**Product:** a corded robot that cleans upright window panes

**Who needs it and why**
- Households with large or high windows, where leaning out with a cloth is tiring or unsafe.
- Mid-priced. Cost matters, but not ahead of staying on the glass.

**Goals**
- Climbs, wets and wipes the pane by itself, in either direction of travel.
- Travels at 110 mm/s.
- Carries about 120 mL of water.
- Wipes to within 10 mm of the frame along the pane's sides.
- Finds frames, and stops at the edge of a frameless pane while it still holds.
- One hand puts it on and takes it off. The cloth comes off for washing without tools.

**Safety**
- If the mains fails, it stays where it is for at least 20 minutes and warns aloud.
- It has an anchor for a safety rope that holds 750 N.

**Limits**
- Works and turns on the spot on panes from 35 cm wide.
- At most 65 mm thick, to pass behind blinds and shutters.
- At most 1.5 kg without water.
- Lives with mist, drips and wet hands, indoors and out.

**Must fit**
- Our 24 V, 7 A (168 W) adapter, with a 5.5 x 2.5 mm plug that locks with an M12 x 1 ring nut.
- Common snap hooks, 4 x 40 to 6 x 60 mm, on the safety rope.

**Making**
- 100,000 a year.
- We make small household appliances and mould our own plastics. Our presses take tools with two side cores at most.
- Final assembly is by hand with ordinary screwdrivers. Motors are bought in.

# The design

**What keeps it on the glass**

The robot may weigh 1.3 kg, and about 0.12 kg of water brings its weight to 14 N. That weight acts along the pane, so friction must carry it, and friction needs a force into the glass. A fan supplies that force from one side of the pane.

The pad's opening is 99.5 x 122.5 mm, or 122 cm². At 8 kPa it gives 97 N. The impeller is 58 mm across and turns at 36,000 rpm, a tip speed of 109 m/s. There ρu² is 14 kPa, and a little over half of that is a fair expectation. The pressure is to be tested.

**Tracks or wheels**

The weight acts some 28 mm off the glass and tips the top away with 0.4 N m. Two wheels on one axle would leave this to the pad's springs. Four springs of 0.56 N/mm, 70 mm from the middle, would let the body lean 2.5 mm at the springs, and the pad floats only 1.5 mm. Two tracks with axles 48 mm apart resist with 72 N x 24 mm = 1.7 N m. They also turn the robot on the spot.

Those 72 N are what the tracks keep after the pad, seal and probes take an estimated 25 N. A wet cloth may drag with nearly its full load, so climbing asks for about 39 N and a grip of 0.54 between wet tread and glass. At an upper frame it must also push in two bumpers, with about 2 x 8 N more by the time their flags block the beams, which takes a grip of 0.76. This is the tightest point of the design and needs testing on dirty panes. If the grip falls short there, the bumper springs must be softer.

**A pad that floats**

If the pad were fixed to the body, it would compete with the tracks for the suction. It therefore sits on a carrier that slides on four posts, and the springs press it with about 11 N. A silicone lip closes the gap between carrier and chassis. The lip leans outward, so the outside air presses it shut. The floor above carries up to 140 N within that seal. It is 2 mm of PC-ABS with ribs up to 12 mm high, and should sag by about 1 mm. Those 140 N are 43 N more than the opening's 97 N, and the difference pulls the carrier up against its springs. Only suction that spreads through the pile under the pad counters this. How much it does must be worked out before release; if too little, the seal must enclose less or the springs press harder.

**Fitting a 35 cm pane**

The corner rollers are 23 mm across and stand on a square of 192 mm. The robot is 215 mm square and sweeps a circle of 295 mm when it turns. The rollers run along the frame and keep the pad off it. The pile ends 4.5 mm inside them. The price is a patch of about 31 mm square left unwiped in each corner of the pane.

**Feeling frames and free edges**

Each roller's collar slides 2 mm along the direction of travel against a spring of 6 N, and its flag enters an optocoupler at a bump. Inside the collar a sprung probe rides on the glass. Over an edge it drops, and its blade blocks a second beam. Only light means glass, so a dead sensor also stops the robot. The probe's axis is 35 mm ahead of the suction opening, which leaves 0.3 s at full speed. Roller, collar and probe are acetal, which at these light loads slides on itself without grease.

**A drive that doesn't roll back**

At 110 mm/s and 115.2 mm of belt a turn, the wheel needs 57 rpm. A bought 385 motor works best near 8,300 rpm, so the ratio is 144.

Planet stages alone would reach this, but they run backwards easily and would need a brake when the mains fails. A worm stage of 36:1 comes first, followed by planets of 4:1. The worm's lead angle is 4.9 degrees, which holds if friction in the mesh exceeds about 0.08. Warm, though, the worm is expected to run at 60 %, which means a friction of only about 0.05. Holding then rests on the higher friction at rest and on the motor's own drag. Both are to be measured with warm grease and the fan running; if they don't suffice, the worm needs a smaller lead angle or the motor a brake.

The motor's 8 mN m x 144 x 40 % gives 0.46 N m. Climbing needs 19.5 N a track x 18.3 mm = 0.36 N m. A ball bearing at the worm's tip takes the thrust, and sintered bushes carry the wheels. The two track units are the same, one turned by half a turn, so one set of moulds makes both. In return, the right motor's leads run the long way round to the main board.

**Water at both ends**

The robot drives both ways without turning, so it must wet the glass from both ends. A single tank would need a pump and hoses. At twice the depth it would also reach to 54 mm from the middle and take the main board's place. Two tanks hold about 59 mL each.

A felt strip brings water from either end of the tank to a wick, and a piezo disc turns it into mist. The disc leans 15 degrees toward the pane. The fillers open on the underside, so the robot is filled lying on its back.

**Power, and the loss of it**

At their peaks the fan takes 4.25 A, the tracks 2 x 1.1 A and the electronics 0.4 A. That makes 6.9 A of the adapter's 7 A, so the charger rests then.

When the mains fails, the tracks and mist stop, a voice warns, and a 14.8 V, 1 Ah pack runs the fan at about 4 kPa. That gives 49 N, and the robot stays up with a friction of 0.29. The pack's 14.8 Wh at 26 W last 34 minutes on paper.

Plug-in harnesses lead to the main board, the longest of them over the track units. The fan's driver board is lacquered against damp.

**The rope's anchor**

A steel eye 4 mm thick stands on two feet that point opposite ways, so the rope pulls midway between its screws. In a pull straight off the glass each screw takes 375 N; a slanting pull, or a foot that bends and prises, adds to this. With 9 mm of full thread in the boss, the plastic sees 375 / (π x 3.5 x 9) = 3.8 MPa.

The weakest steel section is a foot at its screw hole, 6.2 mm wide. With the whole lever of 10 mm, a foot 3 mm thick would see 400 MPa, above the 355 MPa yield. At 4 mm it sees 400 x (3/4)² = 225 MPa, and the legs are joined above, which should halve this. The thicker feet take 16 mm screws, whose bosses stand 1 mm above the floor's ribs. A hanging robot, though, pulls mostly sideways, 23 mm above the feet. Across the tracks, that tips the eye over the edge of one boss, 24 mm from the other's screw, which then takes 750 x 23 / 24 = 719 N, and its foot sees 225 x 719 / 375 = 431 MPa. But the eye stands near a corner, so a hanging robot pulls along its diagonal, almost square to the line through the screws. There the eye tips over the edges of both bosses, only 3.9 mm from the screws. Each screw then takes about 750 x 23 / (2 x 3.9) = 2200 N, and the plastic sees 3.8 x 2200 / 375 = 22 MPa. So a foot may still bend in a fall, and a screw may tear out. How much of this the cover's slit can bear must be worked out before release, and feet and screws made strong enough for the rest. A trough in the cover lets the hook lie down to be threaded.

**How the pieces are made**

At 100,000 a year, moulds pay for nearly every plastic piece.
- Chassis and carrier are PC-ABS; cover and tanks are ABS. The mist openings are split at the seam between chassis and cover, so neither needs a side core.
- Track housings are glass-filled nylon, stiff enough to hold the gears in line. Each needs two side cores, the most that the presses take.
- The chamber's seal and the filler flaps are pressed in silicone, and the tracks in rubber over polyester cord.
- Pad, felt and foam are die-cut. The worms are turned in brass, and the rope eye is stamped.
- Motors, fan motor, battery, bearings, mist discs, socket and speaker are bought.

**Assembly and service**

Corner units, tanks and track units go into the chassis first, then fan, battery and main board. The fan's frame, motor and impeller are put together beforehand, because the impeller's nut needs a bench tool. The cover follows with duct, button, speaker and socket already on it. Four screws from below hold it. Fillers, seal, carrier and pad go on last.

The pad peels off its hook strips. With it gone, a screwdriver reaches the cover's screws through holes in the carrier. Once a tank is lifted out, its nozzle pulls off for a new disc or wick. The front tank's channel runs under the main board, so there the board has to come out first.

**Check against the brief**

- Climbing by itself: to be tested, since it needs a grip of 0.54 on wet glass.
- Speed of 110 mm/s: met, at the motor's best point of 8,300 rpm.
- Water, about 120 mL: met, about 118 mL.
- Wiping within 10 mm of the frame: met along the sides, 4.5 mm, provided that the suction doesn't lift the pad. The pane's corners stay unwiped.
- Wetting in both directions: met in layout; mist rate to be tested.
- Frames and free edges: to be tested, above all on slanted approaches and at an upper frame, where the bumpers ask for a grip of 0.76.
- One hand: to be tested. Two finger pockets leave a grip 84 mm wide, but the same hand also has to press the button between them.
- Cloth without tools: met.
- 20 minutes without mains: 34 on paper, to be tested with an aged pack and warm worms, as is the loudness of the warning.
- Rope anchor, 750 N: missed in a sideways pull, until feet and screws are strong enough for it; then to be tested.
- Pane of 35 cm: met, 295 mm turning circle.
- Thickness of 65 mm: met by the robot itself, 59 mm with the probes out; missed where the adapter's plug and the rope's hook stand up from the cover. The socket must move to the end of a short lead, at most 6 mm thick where it crosses the cover, and the hook's trough must let the rope out flat; the room this takes inside the cover has to be worked out.
- Mass of 1.5 kg: met, 1.3 kg.
- Adapter: met for the plug. With every drive at its peak only 0.1 A is left, which is to be tested.
- Snap hooks: met, by a 9 mm hole and the trough.
- Mist and drips: to be tested.
- Two side cores: met.
- Assembly with ordinary screwdrivers: missed in part, by the supply socket's nut, which goes once the socket is on its lead. The worms have slotted set screws. Tanks, wheels and bearings are welded or pressed beforehand, and the impeller's nut is tightened beforehand too, at the cost of a bench tool.
- Cost: not costed.

Three changes called for above are not in the model yet: feet and screws that hold the rope eye in a sideways pull, the socket on its lead, and a hook trough that lets the rope out flat.

design.py (build123d, millimetres) builds the pieces and their assembly, and ends with product, the parts list, where each made piece names the folder of its shop programs. Its other words: bodies: what moves as one, the first standing still; joins: how the copies of a body hold; joints: a tree, each at 0 in the pose drawn; stops: copies that meet at the end of a range; couples: gears, screws, belts and cables; springs: their two ends; cables: drawn only; order: each copy with the way it comes from, and how far; show: about six seconds of the product at work; stands: false if it is held, hung or bolted down; mounted: what a wall, door or bench holds; bends: pressed aside as the other moves; limbs: a latch, tab or flap that bends as part of its piece; yearly: how many are made in a year; spec: the ratings, loads, sizes and flows of such a product; drives: what moves each axis; tools: tool points with their payload. Part 1 of 3:

FILE: design.py
"""The pieces are drawn in the robot's own frame: the glass is z = 0, z points away from it and y runs along the tracks."""
import math

from build123d import *


DRAFT = 0.6  # ribs, bosses and bores
LEAD_IN = 0.3  # at the mouths of pilot holes, seats and bores
ON_BASE = (Align.CENTER, Align.CENTER, Align.MIN)


def four(x, y):
    return [(sx * x, sy * y) for sy in (1, -1) for sx in (1, -1)]


def polar(r, angle):
    return r * math.cos(math.radians(angle)), r * math.sin(math.radians(angle))


# Thread-forming screws: boss, pilot hole and clearance hole
BOSS, PILOT, CLEAR = 5.6, 2.1, 2.9  # for 2.6
SMALL_BOSS, SMALL_PILOT, SMALL_CLEAR = 5, 1.6, 2.3  # for 2
BIG_BOSS, BIG_PILOT, BIG_CLEAR = 6.4, 2.3, 3.2  # for 2.9
EYE_BOSS, EYE_PILOT, EYE_CLEAR = 8, 2.8, 3.8  # for 3.5

# Body
SPAN = 215
BODY, BODY_R = 208, 10
WALL, SIDE_WALL, TOP_WALL, RIB, RIB_H = 2, 2.2, 2.5, 1.2, 2.5
RIM_Z, FLOOR_Z, SEAM_Z, TOP_Z = 9, 10.5, 29, 57
DECK_Z, CEILING_Z = FLOOR_Z + WALL, TOP_Z - TOP_WALL
LIP, LIP_H, EDGE_R = 1, 2, 9
SEAM_RELIEF, SEAM_RELIEF_W = 0.6, 12  # room for the vestige of the cover's gate, so that the seam closes
TOWERS, TOWER_D, TOWER_BORE, TOWER_Z = four(74, 64), 10.2, 7, 42  # cover screws
COVER_RIB_PITCH, COVER_RIBS = 24.6, 7
FLOOR_RIB, FLOOR_RIB_Z, END_RIB_Y = 1.4, 24.5, 93
BEAM_Y, MID_RIB_X, SIDE_RIB_X = (54, 59, 64), 15.5, 51
GEARBOX_WINDOW, GEARBOX_WINDOW_X = (21, 21.8), 66.5

# Suction grille and the fittings beside it
GRILLE_FOOT, GRILLE_TOP, GRILLE_Z = 68, 63.5, 7
GRILLE_HOLE, GRILLE_R, GRILLE_STEP, GRILLE_RINGS = 2.4, 3.4, 4.35, (5, 11, 17, 23, 29, 35)
EDGE_BREAK = 0.2  # at the mouths of the grille's holes
FITTING_Y = 42
LAMP, LAMP_D = (7.8, FITTING_Y), 2.8
PORT, PORT_HOLE, PORT_PITCH = (1.5, FITTING_Y), 1.1, 2.9
PIPE_D, PIPE_BORE, PORT_SEAL_D, PORT_SEAL_BORE, PORT_SEAL_T = 8.4, 5.6, 8.4, 4.6, 3  # standpipe and its foam seal
SERVICE, SERVICE_SIZE, SERVICE_HOLE = (-8.3, FITTING_Y), (13.5, 6), (10, 3.4)

# Fillers
FILLER_X, FILLER_Y = 42, {1: 36.2, -1: -37.2}
FILLERS = [(FILLER_X, y) for y in FILLER_Y.values()]
FLAP_W, FLAP_L, FLAP_MID = 15.3, 28.2, -5.3
STOPPER_D, STUD_D, STUD_Y, STUD_SHANK = 9.3, 3.7, -12.6, 2.4
DISH_END, FLAP_FOLD = 20.7, -9
TAB, TAB_Y, TAB_LIP, CREASE_Y, CREASE_W = (7.6, 4.6), 7.3, 0.8, 7.2, 1.2
STOPPER_DIP, STOPPER_DIP_Y, STOPPER_RINGS = 9.8, -0.9, (8.2, 7)
SILL_Z = DECK_Z + 1.8  # the floor over the flaps
NECK_D, NECK_BORE = 11.4, 8.3
O_RING_BORE, O_RING_CORD, GLAND_D, GLAND_Z = 11, 1.5, 13.8, 13.6  # squeezed by a fifth round the neck

# Cover top
GRIP_R, GRIP_W, GRIP_ARC, GRIP_Z = 52.5, 21, 48, 41
WELL_D, WELL_Z = 22, 47
SOCKET_AT, SOCKET_HOLE, SOCKET_FLATS, EYE_AT = (53, -BEAM_Y[1]), 12.2, 11.2, (-52, -BEAM_Y[1])
TROUGH_W, TROUGH_X = 18, (-67.5, -12)  # it runs from behind the rope eye into a finger pocket, so that a snap hook can lie down to be threaded
SPEAKER_AT, SOUND_HOLE, SOUND_PITCH = (0, GRIP_R), 1.9, 3

# Pad and carrier
PAD, PAD_FACE_Z, PILE, BACKING, HEM = 210, -1, 3, 1, 2
OPENING, OPENING_R = (99.5, 122.5), 6
NOTCH_X, NOTCH_L, PAD_CORNER, PAD_CORNER_R, PAD_R = 74.4, 89.6, 78.7, 16, 3
CARRIER, CARRIER_Z = 207, PAD_FACE_Z + PILE + BACKING
CARRIER_TOP = CARRIER_Z + WALL
FLOAT = 1.5
POSTS, POST_D, POST_Z, CUP_D = four(41, 70), 5.4, 7.6, 11
WASHER_D, WASHER_BORE, WASHER_T = 8, 2.7, 0.8  # ISO 7093 M2.5
HOOK_T, HOOK_SIZE, HOOK_X, HOOK_Y = 0.5, (100, 12), 62, 92
HOOK_INNER, HOOK_OUTER, HOOK_END = 16.8, 27, 98.6
KERB_SIZE, KERB_R, KERB_W, KERB_Z = (102.6, 162.6), 7.3, 1.2, 7.3  # the chamber's seal is stretched round it
SEAL_BAND, SEAL_LIP, SEAL_LEAN, SEAL_GRIP, SEAL_TIP_Z = 1.5, 1.1, 45, 0.1, CARRIER_TOP - 0.2
WINDOW = (20, 81)
SCRAPER_Y, SCRAPER_L, SCRAPER_T, SCRAPER_NECK = 43.4, 18, 1.2, 15
SCRAPER_SLOT, SCRAPER_SLOT_PITCH = (5.3, 3), 8.7
CARRIER_RIB_X, CARRIER_RIB_Y, CARRIER_RIB_END, CARRIER_RIB_L = 65, 58, 102.4, 60

# Tracks. A unit's own frame: x along the belt, y up from the axles, z inward from the belt's middle.
TRACK_X, TRACK_W, TRACK_R, WHEELBASE = 86.5, 14.5, 21, 48
TREAD_GROOVES, GROOVE_W, GROOVE_DEEP = 47, 0.9, 0.6
BELT_PITCH, WHEEL_TEETH, DRUM_R, BELT_TOOTH = 4.8, 24, 17.9, 1.2
TOP_SPEED, TRAVEL_PER_TURN = 110, WHEEL_TEETH * BELT_PITCH  # mm a second; the run on the glass moves with the cords
CORD_T, CORD_W, BELT_CENTRES = 0.8, 12.5, WHEELBASE - 0.2  # made 0.4 short, which stretches the cords to about 30 N
FLANGE_R, FLANGE_T, DRUM_W, DRUM_DRAFT = 19.8, 1.6, 15, 0.55
HUB_D, HUB_WAIST, SPOKES = 12, -2, 6
HUB_END, SQUARE, SQUARE_Z = 9.6, 8, 4.2
AXLE_D, AXLE_END, DRIVE_AXLE_L, IDLER_AXLE_L, BUSH_D, BUSH_L = 4, 13, 46, 28, 8, 4
AXLE_PLAY, AXLE_PRESS = 0.03, 0.11  # under the bushes' bore: the shaft, e8, and the seat of its knurled end
DRIVE_X = -WHEELBASE / 2
CASE_R, CASE_LOW, CASE_IN, CASE_OUT = 24.3, -13.3, 10.3, 12.1
CASE_SCREWS, CASE_SPIGOT_D, CASE_SPIGOT_L = [(0, 9.2), (0, -9.2)], 5.55, 1.8
LUG_X, LUG_Z, LUG_LOW, LUG_T = 52.5, 6.5, -1, 2.5

# Gearbox, about the drive axle: worm 1 : 36, then planets 1 : 4
PLANET_M, SUN_TEETH, PLANET_TEETH = 0.5, 15, 15
RING_TEETH = SUN_TEETH + 2 * PLANET_TEETH
ORBIT = PLANET_M * (SUN_TEETH + PLANET_TEETH) / 2
PLANET_Z, PLANET_W, PLANET_PIN = 15.9, 6, 3.4
WORM_M, WORM_WHEEL_TEETH, WORM_PITCH_D = 0.6, 36, 7
WORM_LEAD = math.pi * WORM_M
WORM_Y, WORM_Z = (WORM_M * WORM_WHEEL_TEETH + WORM_PITCH_D) / 2, 26.5
WORM_L, WORM_HUB_L, WORM_HUB_D, WORM_NECK_L, WORM_NECK_D, WORM_BORE, WORM_FROM = 25.5, 4.5, 7, 3, 5.2, 2.32, 13.5
WORM_THREAD_END, WORM_HELIX = 19.5, math.degrees(math.atan(WORM_M / WORM_PITCH_D))
STEADY_BORE, STEADY_D, STEADY_W, STEADY_RING, STEADY_WALL = 4, 9, 4, 6.8, 1.5  # ball bearing 684 on the worm's tip; STEADY_RING clears its inner ring
STEADY_X, STEADY_FIT = WORM_FROM - WORM_L + STEADY_W, 0.008  # the journal is m5
SET_SCREW_D, SET_SCREW_L, SHAFT_FLAT, SHAFT_FLAT_L = 2, 2.5, 0.9, 9
WORM_TIP_D, WORM_ROOT_D, WORM_ROOT_W = WORM_PITCH_D + 2 * WORM_M, WORM_PITCH_D - 2.5 * WORM_M, 0.45
PLANET_RATIO = 1 + RING_TEETH / SUN_TEETH
BOX_R, BOX_WALL, BOX_Z, BOX_LOW_ROOF, BOX_ROOF = 13.4, 1.5, 22, 28.6, 31.1
WORM_WHEEL_FACE, WORM_BACKLASH = (BOX_Z + 1.8, BOX_LOW_ROOF - 0.2), 0.07
BOX_EARS, BOX_STEP_Y = [(-16, 0), (0, 23.3)], -5.5
BOX_PEGS, BOX_PEG_D, BOX_PEG_L = [(-16, 4.2), (15, -4.2)], 2, 2.6
MOTOR_FACE, MOTOR_PLATE = 16.4, 2.5
MOTOR_D, MOTOR_L, MOTOR_CAP, MOTOR_SHAFT, MOTOR_SHAFT_L, MOTOR_BOSS, MOTOR_SCREWS = 27.7, 37.8, 5.5, 2.3, 12, 10, 8  # size 385
ENCODER_Z, ENCODER_HALL_R, ENCODER_PLUG_X = -MOTOR_L - 2.5, 10, 10.3

# Corners. A corner's own frame: z on the roller's axis, y toward the near end of the robot.
ROLLER_D, ROLLER_Z, ROLLER_TOP = 23, 1.2, 8.2
CORNER_AT = (SPAN - ROLLER_D) / 2
CORNERS = [Pos(x, y) * Rot(0, 0, 0 if y > 0 else 180) for x, y in four(CORNER_AT, CORNER_AT)]
CUT_R = 14  # the carrier's cut-out round a roller
COLLAR_D, COLLAR_BORE, BARB_D, BARB_Z, SPLIT = 14.6, 12, 15.7, 2.4, 1.6
PROBE_D, PROBE_TIP, PROBE_DOME, DOME_R = 11.6, -2, 9, 5.2
PROBE_TRAVEL, BUMP = 3, 2
PROBE_REBATE, PROBE_REBATE_H = 0.4, 1  # round the rim, keeps the gate's vestige off the collar
ROOF_Z, SPRING_SEAT_Z, STEM_D, STEM_TOP, STEM_BORE = 8.4, 1, 4.5, 26.3, 4.7
SLIDE_W, SLIDE_TAIL = 6.4, -11
WING_Z, WING_T, WING_SCREW_Y, WING_PEG_Y, WING_PEG_D = DECK_Z + 0.15, 2.5, -5.6, -8.8, 2.2
WING_SPIGOT_D, WING_SPIGOT_H = 6.3, 1  # on the collar's neck
SLEEVE_D, SLEEVE_BORE, SLEEVE_TOP = 6.8, 4.5, 31  # guides the probe's stem with 0.25 of play
FLAG_D, FLAG_H, BLADE_T, BLADE_END = 4.3, 2.5, 1, -9
BUMP_SPRING_D, BUMP_SPRING_END = 4.2, -22
SENSOR_Z, SENSOR_T, SENSOR_W, SENSOR_NOSE, SENSOR_TAIL = 22.5, 1.2, 9.2, -5.7, -33.5
SENSOR_PILOT_Z, SENSOR_CORE_D, CHEEK_Y, CHEEK = SENSOR_Z - 6.2, 2.9, -15, (2.6, 1.6)
SENSOR_SCREW_Y, SENSOR_PEG_Y, SENSOR_PLUG_Y, EDGE_FORK_Y, BUMP_FORK_Y = -25, -31, -19, -7.9, -12

# Fan
FAN_R, FAN_WALL, FAN_Z, FAN_FLOOR, FAN_JOINT_Z, FAN_TOP = 37, 1.7, 13.9, 1.5, 25, 41.7
GASKET_T, GASKET_W, RING_T, RING_W = 2, 4, 6, 6  # foam, squeezed by 30 and 37 %
FAN_EARS, EAR_T = four(*polar(41, 55)), 2
FAN_NOTCH, FAN_NOTCH_W, FAN_NOTCH_Z = 42, 4.8, 33
IMPELLER_R, IMPELLER_Z, IMPELLER_T, BLADES, EYE_R = 29, 22.8, 1.4, 7, 11.5
SHROUD_LOW, SHROUD_HIGH = 17.6, 19.4
FAN_SHAFT, FAN_TUBE, FAN_BOARD_D, FAN_BOARD_Z, BELL_D, BELL_Z, BELL_TOP = 3, 11, 45, 31, 28, 33.6, 44
FAN_SHAFT_FLAT, FAN_SHAFT_END, FAN_PARTS_R, FAN_SWITCHES = 1.1, 14.4, 18, 6
FAN_MOTOR_SCREWS = [polar(19, a) for a in (100, 220, 340)]
VANES, STATOR_TEETH = 12, 9
DUCT_Z, DUCT_EAR_Z, DUCT_EAR_T, DUCT_EARS, VENTS, VENT_R = 45.5, 47.4, 2.4, four(*polar(42, 28)), 36, 29

# Button
BUTTON_D, BUTTON_TRAVEL, GUIDE_D = 19, 0.25, 24
KEY_BOARD_D, KEY_BOARD_Z, KEY_SCREWS, KEY_PLUG_R = 39, 47, [(16, 0), (-16, 0)], 15.9
KEY_PLUG_W, KEY_LEAD_Z = 7, 50.1
BOARD_T = 1.6
KEY_TOP = KEY_BOARD_Z + BOARD_T
SWITCH_H, KEY_LAMPS = 4.3, [(0, 6.4), (0, -6.4)]

# Tanks and mist
TANK_L, TANK_IN, TANK_OUT, TANK_Z, TANK_TOP, TANK_WALL = 106, 75, 96, 15.8, 51, 1.6
TANK_RIM, TONGUE_H = TANK_Z + TANK_WALL, 1.2
ARM_W, ARM_TOP = 16, 25.4
TANK_EAR_X, TANK_EAR_Y, TANK_EAR_Z, ARM_EAR = 59, 86, 21.3, 19.5
TANK_EARS = {end: [(TANK_EAR_X, end * TANK_EAR_Y), (-TANK_EAR_X, end * TANK_EAR_Y), (FILLER_X, y - end * ARM_EAR)] for end, y in FILLER_Y.items()}
BREATHERS, BREATHER_D, PATCH_D, PATCH_T = {end: (-30, end * TANK_EAR_Y) for end in FILLER_Y}, 2, 8, 0.3
MIST_Z, MIST_D, MIST_T, WICK_D, WICK_L, WICK_HOLE = SEAM_Z, 16, 0.7, 8, 20, 7.6
SEAT_D, SEAT_Y, SEAT_T, SEAT_END, SEAT_SQUEEZE, SEAT_KEY = 18.6, 96, 7, 100.2, 0.7, 2.2
SNOUT_D, SNOUT_FLANGE, SNOUT_FLANGE_T = 21, 23.4, 1.2
MIST_TILT, DISC_Z = 15, 3.3
WICK_RISE = (DISC_Z + TANK_WALL / 2) * math.tan(math.radians(MIST_TILT))
FEED, FEED_LEG, FEED_Y, FEED_Z = (100, 20, 3), 36, TANK_IN + TANK_WALL + 0.3, 39
FEED_FIN, FEED_FINS, FEED_FIN_PITCH, FEED_PINCH = 1.4, 4, 26, 0.5

# Electrics
BATTERY, BATTERY_AT, BATTERY_PAD, BATTERY_PAD_T = (64, 30, 22), (-1.5, -57.3), (44, 16), 6
MAIN_Z, MAIN_X, MAIN_Y, MAIN_STEP = 28, 66, (38, 73), (44, 45)
PORT_SEAL_Z = MAIN_Z - 2
MAIN_SCREWS = [(61, 59), (-61, 59), (25, 54), (-25, 54)]
EYE_BASE_Z = FLOOR_RIB_Z + 1  # its bosses stand above the ribs, to take the long screws
EYE_T, EYE_D, EYE_HOLE, EYE_Z, EYE_SHOULDER_Z = 4, 17, 9, 48.3, 37.5  # takes snap hooks DIN 5299 C from 4 x 40 to 6 x 60
EYE_LEG, EYE_SLIT, EYE_SLIT_Z, EYE_FOOT, EYE_SCREW_X = 10, 3, 35, 15.5, 10
EYE_W, EYE_FEET = 2 * EYE_LEG + EYE_SLIT, [(s * EYE_SCREW_X, -s * (EYE_LEG + EYE_SLIT) / 2) for s in (1, -1)]
EYE_SCREWS = [(EYE_AT[0] + x, EYE_AT[1] + y) for x, y in EYE_FEET]
CABLE_BEND, SOCKET_H = 6.5, {"ZH": 4.3, "PH": 6, "XH": 7, "VH": 11}  # JST sockets
# Sockets on the main board: place and turn
PLUGS = {
    "supply": (44.5, 61.5, 90), "battery": (-39.5, 46, 90), "fan": (38.5, 47.2, 270), "button": (50, 69.5, 0), "speaker": (-30, 69.5, 0),
    "left motor": (-57, 49, 0), "right motor": (57, 49, 0), "front mist": (-45.5, 69.5, 0), "rear mist": (-52, 69.5, 0),
    "corner 1": (60, 69.5, 0), "corner 2": (-60, 69.5, 0), "corner 3": (52, 59, 90), "corner 4": (-52, 59, 90),
}


# ---------------------------------------------------------------- features that many pieces share

def level(z):
    return Plane.XY.offset(z)


def drafted(amount, outline=None, lean=DRAFT, mode=Mode.ADD):
    """Extrudes a sketch along z, its sides leaning in from the sketch's plane."""
    leaning = []
    for block in extrude(outline, amount, dir=(0, 0, 1), mode=Mode.PRIVATE).solids():
        box = block.bounding_box()
        foot = Plane((0, 0, box.min.Z if amount > 0 else box.max.Z), z_dir=(0, 0, math.copysign(1, amount)))
        leaning.append(block.draft([f for f in block.faces() if abs(f.normal_at().Z) < 0.5], foot, lean))
    return add(leaning, mode=mode)


def circles(places, d, z):
    with BuildSketch(level(z)) as sketch:
        with Locations(*places):
            Circle(d / 2)
    return sketch.sketch


def bosses(places, d, foot, top, pilot=0, floor=None):
    """Drafted bosses, with pilot holes from their ends back to the floor."""
    drafted(top - foot, circles(places, d, foot))
    if pilot:
        holes(places, pilot, top, foot if floor is None else floor, LEAD_IN, DRAFT)


def holes(places, d, start, end, lead_in=0, lean=0):
    if lean:
        drafted(end - start, circles(places, d, start), lean, Mode.SUBTRACT)
    else:
        extrude(circles(places, d, start), end - start, dir=(0, 0, 1), mode=Mode.SUBTRACT)
    if lead_in:
        drafted(math.copysign(lead_in + 0.1, end - start), circles(places, d + 2 * lead_in, start), 45, Mode.SUBTRACT)


def turned(*points, mode=Mode.ADD):
    """Revolves an outline of (radius, z) about z."""
    with BuildSketch(Plane.XZ) as section:
        Polygon(*points, align=None)
    return revolve(section.sketch, Axis.Z, mode=mode)


def square(inset, z):
    """The body's outline, set in by so much."""
    with BuildSketch(level(z)) as sketch:
        RectangleRounded(BODY - 2 * inset, BODY - 2 * inset, BODY_R - inset)
    return sketch.sketch


def kerb_outline(grow, z):
    with BuildSketch(level(z)) as sketch:
        RectangleRounded(KERB_SIZE[0] + 2 * grow, KERB_SIZE[1] + 2 * grow, KERB_R + grow)
    return sketch.sketch


def corner_cuts(edge, radius):
    """The four cut-outs that begin so far from the middle."""
    with BuildSketch() as sketch:
        with Locations(*four(edge + 40, edge + 40)):
            RectangleRounded(80, 80, radius)
    return sketch.sketch


def gear(module, teeth, z, backlash, tip=1.0, root=1.25):
    """Involute teeth of 20 degrees, one of them on +x; tip and root in modules."""
    pitch, angle = module * teeth / 2, math.radians(20)
    base, outer, inner = pitch * math.cos(angle), pitch + tip * module, pitch - root * module
    involute = lambda r: math.tan(math.acos(base / r)) - math.acos(base / r)
    half = lambda r: math.degrees((math.pi * module / 2 - backlash) / (2 * pitch) + involute(pitch) - involute(max(r, base)))
    flank = [max(base, inner), pitch, outer]
    with BuildLine(mode=Mode.PRIVATE) as tooth:
        for side in (-1, 1):
            ThreePointArc(*[polar(r, side * half(r)) for r in flank])
            if inner < base:
                Line(polar(inner, side * half(inner)), polar(base, side * half(base)))
        Line(polar(outer, -half(outer)), polar(outer, half(outer)))
        Line(polar(inner, half(inner)), polar(inner, 360 / teeth - half(inner)))
    with BuildSketch(level(z)) as sketch:
        add(Face(Wire([edge.rotate(Axis.Z, 360 * k / teeth) for k in range(teeth) for edge in tooth.edges()])))
    return sketch.sketch


def nozzle_ports():
    """The two round openings for the mist nozzles, half in the chassis and half in the cover"""
    with BuildPart() as ports:
        with Locations((0, BODY / 2, MIST_Z), (0, -BODY / 2, MIST_Z)):
            Cylinder(SNOUT_D / 2 + 0.25, 8, rotation=(90, 0, 0))
    return ports.part


# ---------------------------------------------------------------- body

def floor_ribs():
    """They lead the suction to the track units with about 1 mm of sag, and cradle the battery and the fan"""
    half, reach, edge = FLOOR_RIB / 2, BODY - SIDE_WALL - 0.6, TOWERS[0][0]
    cradle = [size + 0.4 for size in BATTERY[:2]]
    left, right, far, near = (middle + s * (size / 2 + half) for middle, size in zip(BATTERY_AT, cradle) for s in (-1, 1))
    along = [(x, 0, reach) for x in (-SIDE_RIB_X, left, -MID_RIB_X, MID_RIB_X, right, SIDE_RIB_X)]
    along += [(x, y, reach / 2 - BEAM_Y[2]) for x, y in four(edge, (reach / 2 + BEAM_Y[2]) / 2)]
    across = [(0, s * y, length) for s in (1, -1) for y, length in (*[(y, reach) for y in BEAM_Y], (far, 2 * edge), (END_RIB_Y, 2 * edge))]
    across += [(0, 0, 2 * SIDE_RIB_X), ((right - SIDE_RIB_X) / 2, near, right + SIDE_RIB_X)]
    # the ribs stop at these heights under the tanks and their arms, the feet of the track units, the motors, and the corner boards
    steps = (
        (TANK_Z - 0.5, [(0, s * (half - far + 20), 2 * (edge - half), 40) for s in (1, -1)]
         + [((right + SIDE_RIB_X) / 2, s * TANK_IN, SIDE_RIB_X - right - FLOOR_RIB, 2 * TANK_IN - 20) for s in (1, -1)]),
        (TRACK_R + LUG_LOW - 0.5, [(s * (edge - half + 20), 0, 40, 2 * (BEAM_Y[1] - half)) for s in (1, -1)]),
        (TRACK_R + 0.5, [(s * (SIDE_RIB_X - half + 20), 0, 40, 2 * (BEAM_Y[0] - half)) for s in (1, -1)]),
        (SENSOR_Z, [(x, y, SENSOR_W + 0.6, 2 * FLOOR_RIB) for x, y in four(CORNER_AT, BEAM_Y[2])]),
        (FLOOR_RIB_Z, []),
    )
    with BuildPart() as ribs:
        low = []
        for top, passing in steps:
            with BuildSketch(level(DECK_Z)):
                for x, y, width, length in [(x, y, FLOOR_RIB, size) for x, y, size in along] + [(x, y, size, FLOOR_RIB) for x, y, size in across]:
                    with Locations((x, y)):
                        Rectangle(width, length)
                for x, y, width, length in [(*BATTERY_AT, *cradle), *low]:
                    with Locations((x, y)):
                        Rectangle(width, length, mode=Mode.SUBTRACT)
                Circle(FAN_R + 1.1, mode=Mode.SUBTRACT)
            drafted(top - DECK_Z)
            low += passing
        with BuildSketch(level(DECK_Z)):
            Circle(FAN_R + 1.9)
            Circle(FAN_R + 0.4, mode=Mode.SUBTRACT)
        drafted(FAN_JOINT_Z - EAR_T - 0.5 - DECK_Z)
        with BuildSketch(level(DECK_Z)):  # two cheeks centre each corner board close to its forks
            with Locations(*CORNERS):
                with Locations((0, CHEEK_Y)):
                    with GridLocations(SENSOR_W + CHEEK[0] - 0.1, 0, 2, 1):
                        Rectangle(*CHEEK)
        cheeks = drafted(SENSOR_Z + SENSOR_T + 1 - DECK_Z, mode=Mode.PRIVATE)
        add([cheek.chamfer(0.5, None, cheek.edges().group_by(Axis.Z)[-1].filter_by(Axis.Y)) for cheek in cheeks.solids()])
    return ribs.part


def floor_bosses():
    """The bosses that stand on the floor, and the holes in them"""
    track_ends = [(s * TRACK_X + z, y) for s in (1, -1) for z, y in four(LUG_Z, LUG_X)]
    sensor_posts, sensor_pegs = ([(c * Pos(0, y)).position for c in CORNERS] for y in (SENSOR_SCREW_Y, SENSOR_PEG_Y))
    table = (  # places, diameter, top, hole and its floor
        (track_ends, BOSS, TRACK_R + LUG_LOW, PILOT, DECK_Z), (FAN_EARS, BOSS, FAN_JOINT_Z - EAR_T, PILOT, DECK_Z), (MAIN_SCREWS, BOSS + 0.2, MAIN_Z, PILOT, DECK_Z),
        (EYE_SCREWS, EYE_BOSS, EYE_BASE_Z, EYE_PILOT, DECK_Z), (TANK_EARS[1] + TANK_EARS[-1], BOSS, TANK_EAR_Z, PILOT, SILL_Z),
        (sensor_posts, SMALL_BOSS, SENSOR_Z, SMALL_PILOT, SENSOR_PILOT_Z), (TOWERS, TOWER_D, TOWER_Z, BIG_CLEAR, TOWER_Z - 3),
    )
    with BuildPart() as standing:
        for places, d, top, _, _ in table:
            bosses(places, d, DECK_Z, top)
        bosses(sensor_pegs, 3.8, DECK_Z, SENSOR_Z)
        extrude(circles(sensor_pegs, 1.9, SENSOR_Z), 2)
    with BuildPart() as cores:
        for places, _, top, hole, floor in table:
            drafted(floor - top, circles(places, hole, top))
            drafted(-LEAD_IN - 0.1, circles(places, hole + 2 * LEAD_IN, top), 45)
        drafted(SENSOR_PILOT_Z - RIB - FLOOR_Z, circles(sensor_posts, SENSOR_CORE_D, FLOOR_Z))
        drafted(TOWER_Z - WALL - FLOOR_Z, circles(TOWERS, TOWER_BORE, FLOOR_Z))
    return standing.part, cores.part


def make_chassis():
    with BuildPart() as chassis:
        # tray, with a rim below and a lip for the cover above
        drafted(RIM_Z - SEAM_Z, square(0, SEAM_Z), 1)
        with Locations((BODY / 2, 0, SEAM_Z)):
            Box(2 * (SIDE_WALL - LIP), SEAM_RELIEF_W, 2 * SEAM_RELIEF, mode=Mode.SUBTRACT)
        extrude(square(SIDE_WALL - LIP, SEAM_Z), LIP_H)
        drafted(DECK_Z - SEAM_Z - LIP_H, square(SIDE_WALL, SEAM_Z + LIP_H), 1, Mode.SUBTRACT)
        extrude(square(1.6, RIM_Z), FLOOR_Z - RIM_Z, mode=Mode.SUBTRACT)
        with BuildSketch(level(RIM_Z)):
            with Locations(*CORNERS):
                with Locations((0, -BUMP / 2)):
                    SlotCenterToCenter(BUMP, 20, rotation=90)
        extrude(amount=FLOOR_Z - RIM_Z, mode=Mode.SUBTRACT)
        add(nozzle_ports(), mode=Mode.SUBTRACT)
        # grille boss
        turned((0, GRILLE_Z), (GRILLE_TOP / 2, GRILLE_Z), (GRILLE_FOOT / 2, FLOOR_Z), (0, FLOOR_Z))
        turned((0, GRILLE_Z + WALL), (GRILLE_TOP / 2 - 1.2, GRILLE_Z + WALL), (GRILLE_FOOT / 2 - 1.2, DECK_Z), (0, DECK_Z), mode=Mode.SUBTRACT)
        # filler recesses, each with a dish for the finger
        flaps = [(x, y + FLAP_MID) for x, y in FILLERS]
        with BuildSketch(level(DECK_Z)):
            with Locations(*flaps):
                RectangleRounded(FLAP_W + 5, FLAP_L + 4, 0.5)
            Circle(FAN_R + 0.8, mode=Mode.SUBTRACT)
        extrude(amount=SILL_Z - DECK_Z)
        with BuildSketch(level(FLOOR_Z)):
            with Locations(*flaps):
                RectangleRounded(FLAP_W + 0.5, FLAP_L + 0.5, 1.7)
        extrude(amount=WALL, mode=Mode.SUBTRACT)
        with BuildSketch(level(FLOOR_Z)):
            with Locations(*[(x, y + DISH_END / 2 - 2) for x, y in FILLERS]):
                SlotOverall(DISH_END + 4, FLAP_W + 0.3, rotation=90)
        drafted(1, lean=55, mode=Mode.SUBTRACT)
        bosses(FILLERS, GLAND_D + 4, SILL_Z, TANK_Z - 0.2)  # glands of the necks' O-rings
        holes(FILLERS, GLAND_D, TANK_Z - 0.2, GLAND_Z, LEAD_IN)
        holes(FILLERS, NECK_D + 0.4, DECK_Z, GLAND_Z)
        holes([(x, y + STUD_Y) for x, y in FILLERS], STUD_SHANK, DECK_Z, SILL_Z)
        # openings for the track units and their gearboxes, slots for the corner slides, service opening
        with BuildSketch(level(FLOOR_Z)):
            with GridLocations(2 * TRACK_X, 0, 2, 1):
                Rectangle(2 * CASE_OUT + 0.4, WHEELBASE + 2 * CASE_R + 0.4)
            with Locations(*[(s * GEARBOX_WINDOW_X, -s * DRIVE_X) for s in (1, -1)]):
                RectangleRounded(*GEARBOX_WINDOW, 1)
            with Locations(*CORNERS):
                with Locations((0, (SLIDE_W / 2 + SLIDE_TAIL - BUMP) / 2)):
                    Rectangle(SLIDE_W + 0.3, SLIDE_W / 2 - SLIDE_TAIL + BUMP)
            with Locations(SERVICE):
                RectangleRounded(*SERVICE_HOLE, 0.8)
            with Locations(LAMP):
                Circle(LAMP_D / 2)
        extrude(amount=WALL, mode=Mode.SUBTRACT)
        with BuildSketch(level(FLOOR_Z)):
            with Locations(SERVICE):
                RectangleRounded(SERVICE_SIZE[0] + 0.3, SERVICE_SIZE[1] + 0.3, 0.4)
        extrude(amount=1, mode=Mode.SUBTRACT)
        # pockets of the bumper springs, kerb of the chamber's seal
        drafted(KERB_Z - FLOOR_Z, kerb_outline(0, FLOOR_Z) - kerb_outline(-KERB_W, FLOOR_Z))
        with BuildSketch(level(DECK_Z)):
            with Locations(*CORNERS):
                with Locations((0, BUMP_SPRING_END + 2)):
                    Rectangle(BUMP_SPRING_D + 2.8, 7)
                with Locations((0, BUMP_SPRING_END + 4)):
                    Rectangle(BUMP_SPRING_D + 0.3, 8, mode=Mode.SUBTRACT)
        drafted(4.5)
        # posts of the floating carrier, blind so that the chamber stays tight
        bosses(POSTS, POST_D + 1, DECK_Z, TANK_Z - 0.5)
        bosses(POSTS, POST_D, FLOOR_Z, POST_Z, PILOT, DECK_Z + 1.4)
        # pressure port and grille
        holes([PORT] + [(PORT[0] + x, PORT[1] + y) for x, y in four(PORT_PITCH / 2, PORT_PITCH / 2)], PORT_HOLE, FLOOR_Z, DECK_Z)
        rings = [polar(GRILLE_R + k * GRILLE_STEP, 180 + 360 * i / count) for k, count in enumerate(GRILLE_RINGS) for i in range(count)]
        holes(rings, GRILLE_HOLE, GRILLE_Z, GRILLE_Z + WALL, EDGE_BREAK)
        # ribs and screw bosses
        standing, cores = floor_bosses()
        add([floor_ribs(), standing])
        add(cores, mode=Mode.SUBTRACT)
        # a standpipe leads the chamber's pressure up to the barometer under the main board
        bosses([PORT], PIPE_D, DECK_Z, PORT_SEAL_Z, PIPE_BORE, DECK_Z)
    return chassis.part


def cover_pockets(grow, z):
    """The two finger pockets on either side of the fan, by which the robot is held, and the trough for the rope's hook"""
    blend = 5
    with BuildSketch(level(z)) as sketch:
        for middle in (90, 270):
            SlotArc(Edge.make_circle(GRIP_R, start_angle=middle - GRIP_ARC / 2, end_angle=middle + GRIP_ARC / 2), GRIP_W + 2 * blend)
        with Locations((sum(TROUGH_X) / 2, EYE_AT[1])):
            SlotOverall(TROUGH_X[1] - TROUGH_X[0] + 2 * blend, TROUGH_W + 2 * blend)
        offset(amount=grow - blend)
    return sketch.sketch


def make_cover():
    wells = [SOCKET_AT]
    with BuildPart() as cover:
        drafted(TOP_Z - SEAM_Z, square(0, SEAM_Z), 1.5)
        fillet(cover.edges().group_by(Axis.Z)[-1], EDGE_R)
        room = drafted(CEILING_Z - SEAM_Z, square(SIDE_WALL, SEAM_Z), 1.5, Mode.PRIVATE).solid()
        add(room.fillet(EDGE_R - SIDE_WALL, room.edges().group_by(Axis.Z)[-1]), mode=Mode.SUBTRACT)
        extrude(square(SIDE_WALL - LIP - 0.2, SEAM_Z), LIP_H + 0.2, mode=Mode.SUBTRACT)
        add(nozzle_ports(), mode=Mode.SUBTRACT)
        # ceiling ribs
        with BuildSketch(level(CEILING_Z)):
            with GridLocations(COVER_RIB_PITCH, 0, COVER_RIBS, 1):
                Rectangle(RIB, 2 * END_RIB_Y)
            with GridLocations(0, COVER_RIB_PITCH, 1, COVER_RIBS):
                Rectangle(2 * END_RIB_Y, RIB)
            Circle(FAN_R + 3, mode=Mode.SUBTRACT)
        extrude(amount=-RIB_H)
        # finger pockets, the hook's trough, and a well for the supply plug's ring nut
        drafted(GRIP_Z - WALL - CEILING_Z, cover_pockets(WALL - 0.1, CEILING_Z), 3)
        drafted(WELL_Z - WALL - CEILING_Z, circles(wells, WELL_D + 2 * WALL - 0.2, CEILING_Z), 3)
        drafted(GRIP_Z - TOP_Z, cover_pockets(0, TOP_Z), 3, Mode.SUBTRACT)
        drafted(WELL_Z - TOP_Z, circles(wells, WELL_D, TOP_Z), 3, Mode.SUBTRACT)
        fillet([e for w in cover.faces().sort_by(Axis.Z)[-1].inner_wires() for e in w.edges()], 2.5)
        fillet(cover.edges().filter_by_position(Axis.Z, GRIP_Z - 0.01, GRIP_Z + 0.01).filter_by(GeomType.CIRCLE), 2)
        with BuildSketch(level(WELL_Z)):
            with Locations(SOCKET_AT):  # M12 panel socket with two flats
                Circle(SOCKET_HOLE / 2)
                Rectangle(2 * SOCKET_HOLE, SOCKET_FLATS, mode=Mode.INTERSECT)
        drafted(-WALL, mode=Mode.SUBTRACT)
        with BuildSketch(level(TOP_Z)):  # the rope eye comes up through a slit
            with Locations(EYE_AT):
                RectangleRounded(EYE_T + 1.1, EYE_D + 1.1, 0.6)
        drafted(GRIP_Z - WALL - TOP_Z, mode=Mode.SUBTRACT)
        # speaker seat and sound holes
        drafted(-2, circles([SPEAKER_AT], SPEAKER_D + 2.4, GRIP_Z - WALL))
        holes([SPEAKER_AT], SPEAKER_D + 0.2, GRIP_Z - WALL - 2, GRIP_Z - WALL, LEAD_IN)
        holes([SPEAKER_AT], SPEAKER_D - 2 * SPEAKER_RIM, GRIP_Z - WALL, GRIP_Z - WALL + 0.7)
        holes([SPEAKER_AT] + [Vector(SPEAKER_AT) + polar(SOUND_PITCH * k, 60 * i / k) for k in (1, 2) for i in range(6 * k)], SOUND_HOLE, GRIP_Z, GRIP_Z - WALL)
        holes([(0, 0)], 2 * FAN_R + 0.4, TOP_Z, CEILING_Z)
        bosses(TOWERS, BIG_BOSS, CEILING_Z, TOWER_Z, BIG_PILOT)
        bosses(DUCT_EARS, SMALL_BOSS, CEILING_Z, DUCT_EAR_Z + DUCT_EAR_T, SMALL_PILOT)
    return cover.part


def eared(radius, places, z):
    """An ear reaching out to each screw from within a round wall."""
    with BuildSketch(level(z)) as sketch:
        for x, y in places:
            with Locations((0.9 * x, 0.9 * y)):
                SlotCenterToCenter(0.2 * math.hypot(x, y), 7, rotation=math.degrees(math.atan2(y, x)))
        Circle(radius - 1, mode=Mode.SUBTRACT)
    return sketch.sketch


def make_exhaust_duct():
    ear_top = DUCT_EAR_Z + DUCT_EAR_T
    with BuildPart() as duct:
        extrude(eared(FAN_R, DUCT_EARS, DUCT_EAR_Z), DUCT_EAR_T)
        drafted(TOP_Z - DUCT_EAR_Z, circles([(0, 0)], 2 * FAN_R, DUCT_EAR_Z), 1)
        chamfer(duct.edges().group_by(Axis.Z)[-1], 0.6)
        drafted(DUCT_Z - DUCT_EAR_Z, circles([(0, 0)], 2 * FAN_R, DUCT_EAR_Z), 1)
        drafted(CEILING_Z - DUCT_Z, circles([(0, 0)], 2 * (FAN_R - FAN_WALL), DUCT_Z), 1, mode=Mode.SUBTRACT)
        # a skirt keeps the exhaust off the button board
        with BuildSketch(level(CEILING_Z)):
            Circle(KEY_BOARD_D / 2 + 1.9)
            Circle(KEY_BOARD_D / 2 + 0.3, mode=Mode.SUBTRACT)
        drafted(KEY_BOARD_Z - CEILING_Z, lean=1.2)
        bosses(KEY_SCREWS, SMALL_BOSS, CEILING_Z, KEY_TOP, SMALL_PILOT)
        with BuildSketch(level(CEILING_Z)):
            Circle(GUIDE_D / 2 + 0.1)
            with PolarLocations(VENT_R, VENTS):
                SlotOverall(10, 2.2)
        extrude(amount=TOP_WALL, mode=Mode.SUBTRACT)
        with BuildSketch(level(DUCT_Z)):  # ways out for the button's plug and leads, which stay above the fan's bell
            with Locations(polar(KEY_BOARD_D / 2 + 1, FAN_NOTCH)):
                Rectangle(4, KEY_PLUG_W + 0.6, rotation=FAN_NOTCH)
            with Locations(polar(FAN_R, FAN_NOTCH)):
                Rectangle(5, 3, rotation=FAN_NOTCH)
        drafted(KEY_LEAD_Z + 1.8 - DUCT_Z, lean=2, mode=Mode.SUBTRACT)
        holes(DUCT_EARS, SMALL_CLEAR, DUCT_EAR_Z, ear_top)
    return duct.part


def make_light_guide():
    r, shoulder = GUIDE_D / 2, CEILING_Z - 0.4
    with BuildPart() as guide:
        turned((BUTTON_D / 2 + 1.7, KEY_TOP), (r + 0.9, KEY_TOP), (r + 0.8, CEILING_Z), (r, CEILING_Z), (r, TOP_Z),
               (BUTTON_D / 2 + 0.15, TOP_Z), (BUTTON_D / 2 + 0.15, shoulder), (BUTTON_D / 2 + 1.6, shoulder))
    return guide.part


def make_button():
    """A soft key: its roof gives, so it takes up the tolerances and overruns the switch's click"""
    r, shoulder, foot, stem = BUTTON_D / 2, CEILING_Z - 0.4, KEY_TOP + BUTTON_TRAVEL, KEY_TOP + SWITCH_H
    with BuildPart() as button:
        turned((0, stem), (1.4, stem), (1.5, CEILING_Z + 0.5), (r - 1.6, CEILING_Z + 0.5), (r - 1.5, shoulder - 1.4), (r - 0.1, shoulder - 1.4), (r, foot), (r + 1.3, foot),
               (r + 1.4, shoulder), (r, shoulder), (r, TOP_Z), (0, TOP_Z))
        chamfer(button.edges().group_by(Axis.Z)[-1], 0.5)
        with Locations((0, 0, TOP_Z + 59.6)):  # dished for the finger
            Sphere(60, mode=Mode.SUBTRACT)
    return button.part


def make_rope_eye():
    hole, shoulder, slit = (z - EYE_BASE_Z for z in (EYE_Z, EYE_SHOULDER_Z, EYE_SLIT_Z))
    t, bend = EYE_T, 2 * EYE_T
    with BuildPart() as foot:
        with BuildSketch(Plane.XZ.offset(EYE_SLIT / 2)) as side:
            Polygon((-t / 2, 0), (EYE_FOOT, 0), (EYE_FOOT, t), (t / 2, t), (t / 2, bend + 1), (-t / 2, bend + 1), align=None)
            fillet(side.vertices().sort_by_distance((-t / 2, 0))[0], bend)
            fillet(side.vertices().sort_by_distance((t / 2, t))[0], t)
        extrude(amount=EYE_LEG)
        fillet(foot.edges().filter_by(Axis.Z).group_by(Axis.X)[-1], t / 2)
        holes(EYE_FEET[:1], EYE_CLEAR, 0, t)
    with BuildPart() as eye:
        with BuildSketch(Plane.YZ) as upright:
            with Locations((0, bend)):
                Rectangle(EYE_W, shoulder - bend, align=(Align.CENTER, Align.MIN))
                Rectangle(EYE_D, hole - bend, align=(Align.CENTER, Align.MIN))
            fillet(upright.vertices().filter_by_position(Axis.Y, shoulder - 0.1, shoulder + 0.1), 1.4)
            with Locations((0, hole)):
                Circle(EYE_D / 2)
                Circle(EYE_HOLE / 2, mode=Mode.SUBTRACT)
            SlotCenterToCenter(2 * slit, EYE_SLIT, rotation=90, mode=Mode.SUBTRACT)
        extrude(amount=t / 2, both=True)
        with PolarLocations(0, 2):
            add(foot.part)
    return eye.part


# ---------------------------------------------------------------- fittings in the chamber floor

def make_filler_flap():
    """Moulded over its stopper, to which it bonds as it cures."""
    with BuildPart() as flap:
        with BuildSketch(level(FLOOR_Z)):
            with Locations((0, FLAP_MID)):
                RectangleRounded(FLAP_W, FLAP_L, 1.5)
        extrude(amount=WALL)
        with BuildSketch(level(FLOOR_Z)):
            with Locations((0, FLAP_MID)):
                RectangleRounded(FLAP_W - 2, FLAP_L - 2, 0.9)
        drafted(0.5, lean=40, mode=Mode.SUBTRACT)
        with BuildSketch(level(FLOOR_Z)):  # a crease on both sides of the tab, and a dip round the stopper
            with Locations((0, CREASE_Y)):
                Rectangle(FLAP_W - 2, CREASE_W)
            with Locations((0, STOPPER_DIP_Y)):
                Circle(STOPPER_DIP / 2)
        extrude(amount=0.8, mode=Mode.SUBTRACT)
        with BuildSketch(level(FLOOR_Z + 0.8)):  # pull tab, with a lip for the nail
            with Locations((0, TAB_Y)):
                RectangleRounded(*TAB, 1)
        extrude(amount=-1.6)
        chamfer(flap.edges().group_by(Axis.Z)[0], 0.4)
        with BuildSketch(level(FLOOR_Z - 0.8)):
            with Locations((0, TAB_Y + TAB[1] / 2 - TAB_LIP)):
                SlotOverall(TAB[0] - 1.4, TAB_LIP - 0.1)
        extrude(amount=-0.4)
        add(make_filler_stopper(), mode=Mode.SUBTRACT)
        holes([(0, STUD_Y)], STUD_SHANK, FLOOR_Z, DECK_Z)
    return flap.part


def make_filler_stopper():
    r, face, end = NECK_BORE / 2 + 0.15, FLOOR_Z + 0.2, TANK_RIM
    with BuildPart() as stopper:
        turned((0, face), (STOPPER_D / 2, face), (STOPPER_D / 2, FLOOR_Z + 1.2), (r, FLOOR_Z + 1.2),
               (r, end - 1), (r - 0.5, end), (r - 1.5, end), (r - 1.6, DECK_Z + 0.3), (0, DECK_Z + 0.3))
        for step, d in enumerate(STOPPER_RINGS, 1):  # its face sinks in two rings
            holes([(0, 0)], d, face, face + 0.25 * step, lean=20)
    return stopper.part


def make_tether_stud():
    """Drawn lying, as it is moulded: y is the height over the glass."""
    r, under = STUD_SHANK / 2, FLOOR_Z + 0.5
    with BuildPart() as stud:
        with BuildSketch():
            Polygon((0, under - 0.9), (STUD_D / 2 - 0.6, under - 0.9), (STUD_D / 2, under - 0.4), (STUD_D / 2, under), (r, under), (r, SILL_Z),
                    (r + 0.4, SILL_Z), (r + 0.4, SILL_Z + 0.3), (r - 0.4, SILL_Z + 1.3), (0, SILL_Z + 1.3), align=None)
        revolve(axis=Axis.Y)
    return stud.part


def make_service_plug():
    with BuildPart() as plug:
        with BuildSketch(level(FLOOR_Z)):
            RectangleRounded(*SERVICE_SIZE, 0.3)
        extrude(amount=1)
        with BuildSketch(level(FLOOR_Z + 1)):
            RectangleRounded(SERVICE_HOLE[0] + 0.2, SERVICE_HOLE[1] + 0.2, 0.9)
        extrude(amount=DECK_Z - FLOOR_Z - 1)
        with BuildSketch(level(DECK_Z)):  # a barb holds it against the suction
            RectangleRounded(SERVICE_HOLE[0] + 0.9, SERVICE_HOLE[1] + 0.9, 1.25)
        extrude(amount=1.1)
        chamfer(plug.edges().group_by(Axis.Z)[-1], 0.7)
        holes([(0, 0)], 2.2, FLOOR_Z, FLOOR_Z + 1, lean=35)
    return plug.part


def make_light_pipe():
    r = LAMP_D / 2 - 0.05
    with BuildPart() as pipe:
        turned((0, FLOOR_Z), (r - 0.2, FLOOR_Z), (r, FLOOR_Z + 0.2), (r, DECK_Z), (2, DECK_Z), (1.8, MAIN_Z - 1.6), (0, MAIN_Z - 1.6))
    return pipe.part


def make_port_seal():
    """Squeezed by a third between the standpipe and the main board"""
    return tube(PORT_SEAL_D, (PORT_SEAL_D - PORT_SEAL_BORE) / 2, PORT_SEAL_T)


# ---------------------------------------------------------------- carrier and pad

def carrier_outline(inset, z):
    with BuildSketch(level(z)) as sketch:
        Rectangle(CARRIER - 2 * inset, CARRIER - 2 * inset)
        add(corner_cuts(CORNER_AT - CUT_R - inset, CUT_R + inset), mode=Mode.SUBTRACT)
    return sketch.sketch


def corner_hook(grow):
    """The hook strip that follows the cut-out at +x, +y."""
    with BuildSketch() as sketch:
        add(corner_cuts(CORNER_AT - HOOK_OUTER - grow, HOOK_OUTER + grow))
        add(corner_cuts(CORNER_AT - HOOK_INNER + grow, HOOK_INNER - grow), mode=Mode.SUBTRACT)
        Rectangle(HOOK_END + grow, HOOK_END + grow, align=Align.MIN, mode=Mode.INTERSECT)
    return sketch.sketch


HOOK_STRIPS = [Pos(0, HOOK_Y), Pos(0, -HOOK_Y), Pos(HOOK_X, 0) * Rot(0, 0, 90), Pos(-HOOK_X, 0) * Rot(0, 0, 90)]
SCRAPERS = four(TRACK_X, SCRAPER_Y)


def make_pad_carrier():
    with BuildPart() as carrier:
        # plate with a skirt, and a bead round each roller that fences the pad
        extrude(carrier_outline(0, CARRIER_Z), WALL)
        extrude(carrier_outline(0, CARRIER_TOP) - carrier_outline(1.4, CARRIER_TOP), 2)
        with BuildSketch(level(CARRIER_Z)):
            add(corner_cuts(CORNER_AT - CUT_R - 2, CUT_R + 2))
            add(carrier_outline(0, 0), mode=Mode.INTERSECT)
        extrude(amount=-1.4)
        fillet(carrier.edges().group_by(Axis.Z)[0], 0.6)
        with BuildSketch(level(CARRIER_TOP)):  # ribs
            with GridLocations(0, 2 * END_RIB_Y, 1, 2):
                Rectangle(162, RIB)
            with Locations(*four(CARRIER_RIB_X, CARRIER_RIB_END - CARRIER_RIB_L / 2)):
                Rectangle(RIB, CARRIER_RIB_L)
            with Locations(*four((CARRIER_RIB_X + CARRIER_RIB_END) / 2, CARRIER_RIB_Y)):
                Rectangle(CARRIER_RIB_END - CARRIER_RIB_X, RIB)
        extrude(amount=2)
        holes(TOWERS, TOWER_BORE, CARRIER_Z, CARRIER_TOP)  # for the driver at the cover's screws
        # cups that slide on the chassis posts
        bosses(POSTS, CUP_D, CARRIER_TOP, FLOOR_Z - FLOAT)
        holes(POSTS, POST_D + 0.4, FLOOR_Z - FLOAT, POST_Z, LEAD_IN)
        drafted(POST_Z - CARRIER_Z, circles(POSTS, WASHER_D + 0.8, CARRIER_Z), mode=Mode.SUBTRACT)
        # chamber, track windows and scraper slots
        with BuildSketch(level(CARRIER_Z)):
            RectangleRounded(OPENING[0] + 0.5, OPENING[1] + 0.5, OPENING_R)
            with GridLocations(2 * TRACK_X, 0, 2, 1):
                RectangleRounded(*WINDOW, 0.8)
            with Locations(*SCRAPERS):
                Rectangle(SCRAPER_NECK, SCRAPER_T)
                with GridLocations(SCRAPER_SLOT_PITCH, 0, 2, 1):
                    Rectangle(*SCRAPER_SLOT)
        extrude(amount=WALL, mode=Mode.SUBTRACT)
        with BuildSketch(level(CARRIER_Z)):
            with Locations(*SCRAPERS):
                Rectangle(SCRAPER_L + 0.6, SCRAPER_T + 0.6)
        extrude(amount=0.8, mode=Mode.SUBTRACT)
        # beds of the hook strips
        with BuildSketch(level(CARRIER_Z)):
            with Locations(*HOOK_STRIPS):
                RectangleRounded(HOOK_SIZE[0] + 0.4, HOOK_SIZE[1] + 0.4, 1.2)
            with PolarLocations(0, 4):
                add(corner_hook(0.2))
        extrude(amount=HOOK_T, mode=Mode.SUBTRACT)
    return carrier.part


def make_scraper():
    """Drawn flat: y is the height over the glass."""
    half, neck, shoulder = SCRAPER_L / 2, SCRAPER_NECK / 2, CARRIER_Z + 0.8
    with BuildPart() as scraper:
        with BuildSketch():
            Polygon((0, PAD_FACE_Z), (half, PAD_FACE_Z), (half, shoulder), (neck, shoulder), (neck, CARRIER_TOP), (neck + 0.6, CARRIER_TOP),
                    (neck + 0.6, CARRIER_TOP + 0.4), (neck - 0.4, CARRIER_TOP + 1.6), (0, CARRIER_TOP + 1.6), align=None)
            mirror(about=Plane.YZ)
        extrude(amount=SCRAPER_T / 2, both=True)
    return scraper.part


def pad_edge(inset):
    with BuildSketch() as sketch:
        Rectangle(PAD - 2 * inset, PAD - 2 * inset)
        add(corner_cuts(PAD_CORNER - inset, PAD_CORNER_R + inset), mode=Mode.SUBTRACT)
        with GridLocations(2 * NOTCH_X + 60, 0, 2, 1):
            RectangleRounded(60 + 2 * inset, NOTCH_L + 2 * inset, PAD_R + inset, mode=Mode.SUBTRACT)
        fillet([v for v in sketch.vertices() if max(abs(v.X), abs(v.Y)) > PAD / 2 - inset - 0.01], PAD_R - inset)
    return sketch.sketch


def pad_opening(inset):
    with BuildSketch() as sketch:
        RectangleRounded(OPENING[0] + 2 * inset, OPENING[1] + 2 * inset, OPENING_R + inset)
    return sketch.sketch


def pad_layer(thickness):
    with BuildPart() as layer:
        with BuildSketch():
            add(pad_edge(HEM))
            add(pad_opening(HEM), mode=Mode.SUBTRACT)
        extrude(amount=thickness)
    return layer.part


def make_cleaning_pad():
    return pad_layer(PILE)  # the loops of the terry pile are left smooth


def make_loop_backing():
    return pad_layer(BACKING)

def make_outer_hem():
    with BuildPart() as hem:
        extrude(pad_edge(0), PILE + BACKING)
        fillet(hem.edges().group_by(Axis.Z)[0], 1.5)
        extrude(pad_edge(HEM), PILE + BACKING, mode=Mode.SUBTRACT)
    return hem.part


def make_inner_hem():
    with BuildPart() as hem:
        extrude(pad_opening(HEM) - pad_opening(0), PILE + BACKING)
        fillet(hem.faces().sort_by(Axis.Z)[0].inner_wires()[0].edges(), 1.5)
    return hem.part


def make_hook_strip():
    with BuildPart() as strip:
        with BuildSketch():
            RectangleRounded(*HOOK_SIZE, 1)
        extrude(amount=HOOK_T)
    return strip.part


def make_corner_hook_strip():
    with BuildPart() as strip:
        extrude(corner_hook(0), HOOK_T)
    return strip.part


def make_chamber_seal():
    """Its lip leans outward, so the air outside presses it onto the carrier and its band onto the kerb"""
    band, rise = SEAL_BAND - SEAL_GRIP, KERB_Z - SEAL_TIP_Z
    tip = band + rise * math.tan(math.radians(SEAL_LEAN))
    with BuildPart() as seal:
        drafted(rise, kerb_outline(tip, SEAL_TIP_Z), SEAL_LEAN)
        drafted(rise, kerb_outline(tip - SEAL_LIP, SEAL_TIP_Z), SEAL_LEAN, Mode.SUBTRACT)
        extrude(kerb_outline(band, KERB_Z) - kerb_outline(-SEAL_GRIP, KERB_Z), FLOOR_Z - KERB_Z)
    return seal.part


# ---------------------------------------------------------------- track unit

def round_the_belt(radius, count, shift=0.0):
    """So many even places along the belt at this radius, from the middle of its lower run; each one's -y points outward."""
    bend, places = math.pi * radius, []
    for k in range(count):
        run, s = divmod((k + shift) * 2 * (BELT_CENTRES + bend) / count + BELT_CENTRES / 2, BELT_CENTRES + bend)
        turn = math.degrees(max(s - BELT_CENTRES, 0) / radius)
        places.append(Rot(0, 0, 180 * run) * Pos(min(s, BELT_CENTRES) - BELT_CENTRES / 2, 0) * Rot(0, 0, turn))
    return places


def make_track_cord():
    """Wound on the lands of the mould's core, so it lies on the pitch line. Its turns are drawn as one band"""
    with BuildPart() as cord:
        with BuildSketch():
            SlotCenterToCenter(BELT_CENTRES, 2 * (DRUM_R + CORD_T))
            SlotCenterToCenter(BELT_CENTRES, 2 * DRUM_R, mode=Mode.SUBTRACT)
        extrude(amount=CORD_W / 2, both=True)
    return cord.part


def make_track():
    cord_r = BELT_PITCH * WHEEL_TEETH / (2 * math.pi)
    with BuildPart() as track:
        with BuildSketch():
            SlotCenterToCenter(BELT_CENTRES, 2 * TRACK_R)
            SlotCenterToCenter(BELT_CENTRES, 2 * DRUM_R, mode=Mode.SUBTRACT)
            with Locations(*round_the_belt(TRACK_R, TREAD_GROOVES)):
                Polygon((-GROOVE_W, -TRACK_R - GROOVE_DEEP), (GROOVE_W, -TRACK_R - GROOVE_DEEP), (0, GROOVE_DEEP - TRACK_R), align=None, mode=Mode.SUBTRACT)
            with Locations(*round_the_belt(cord_r, WHEEL_TEETH + round(2 * WHEELBASE / BELT_PITCH))):  # driving teeth
                Polygon(*[(s * half, height - DRUM_R) for s in (1, -1) for half, height in ((0.95, -0.3), (0.95, 0.3), (0.6, BELT_TOOTH))[::s]], align=None)
        extrude(amount=TRACK_W / 2, both=True)
        add(make_track_cord(), mode=Mode.SUBTRACT)
    return track.part


def wheel_body(bush_seats):
    """Toothed drum on its inner flange, open toward -z; bush_seats: mouth and floor of each bore for a bush."""
    edge, root = DRUM_W / 2, DRUM_R - BELT_TOOTH - 0.2
    with BuildPart() as wheel:
        turned((0, edge), (FLANGE_R - 1, edge), (FLANGE_R, edge + 0.3), (FLANGE_R, edge + FLANGE_T), (0, edge + FLANGE_T))
        with BuildSketch(level(edge)):
            Circle(DRUM_R + edge * math.tan(math.radians(DRUM_DRAFT)))  # true to size in the middle of the belt
            with PolarLocations(0, WHEEL_TEETH):
                Polygon((root, -0.7), (DRUM_R + 0.3, -1.3), (DRUM_R + 0.3, 1.3), (root, 0.7), align=None, mode=Mode.SUBTRACT)
        drafted(-DRUM_W, lean=DRUM_DRAFT)
        with BuildSketch(level(-edge)):  # cored out between the spokes
            Circle(14.8)
            Circle(6.9, mode=Mode.SUBTRACT)
            with PolarLocations(11, SPOKES):
                Rectangle(12, RIB, mode=Mode.SUBTRACT)
        drafted(DRUM_W, mode=Mode.SUBTRACT)
        bosses([(0, 0)], HUB_D, -edge, -HUB_END)
        bosses([(0, 0)], 13.6, edge + FLANGE_T, HUB_END)
        turned((0, -HUB_END), (3.45, -HUB_END), (3.25, HUB_WAIST), (3.45, HUB_END), (0, HUB_END), mode=Mode.SUBTRACT)
        for start, end in bush_seats:
            holes([(0, 0)], BUSH_D - 0.09, start, end)  # the bush is also shut in, between this floor and its neighbour on the axle
            holes([(0, 0)], BUSH_D + 2 * LEAD_IN, start, start + math.copysign(1.4, end - start), lean=15)
    return wheel.part


def drive_square(size, z):
    with BuildSketch(level(z)) as sketch:
        RectangleRounded(size, size, 1)
    return sketch.sketch


DRIVE_BUSHES, IDLER_BUSHES = (-HUB_END, SQUARE_Z - 0.2 - BUSH_L), (-HUB_END, HUB_END - BUSH_L)


def make_drive_wheel():
    with BuildPart() as wheel:
        add(wheel_body([(-HUB_END, BUSH_L - HUB_END), (SQUARE_Z - 0.2, DRIVE_BUSHES[1])]))
        drafted(SQUARE_Z - 0.2 - HUB_END, drive_square(SQUARE + 0.2, HUB_END), mode=Mode.SUBTRACT)
    return wheel.part


def make_idler_wheel():
    return wheel_body([(-HUB_END, BUSH_L - HUB_END), (HUB_END, IDLER_BUSHES[1])])


def make_wheel_flange():
    edge = -DRUM_W / 2
    with BuildPart() as flange:
        turned((0, edge), (FLANGE_R - 1, edge), (FLANGE_R, edge - 0.3), (FLANGE_R, edge - FLANGE_T), (0, edge - FLANGE_T))
        holes([(0, 0)], HUB_D + 0.15, edge, edge - FLANGE_T, LEAD_IN)
    return flange.part


def case_outline(inset, z):
    with BuildSketch(level(z)) as sketch:
        SlotCenterToCenter(WHEELBASE, 2 * (CASE_R - inset))
        Rectangle(WHEELBASE + 2 * (CASE_R - inset), CASE_R, align=(Align.CENTER, Align.MAX))
        with Locations((0, CASE_LOW)):
            Rectangle(200, 20, align=(Align.CENTER, Align.MAX), mode=Mode.SUBTRACT)
    return sketch.sketch
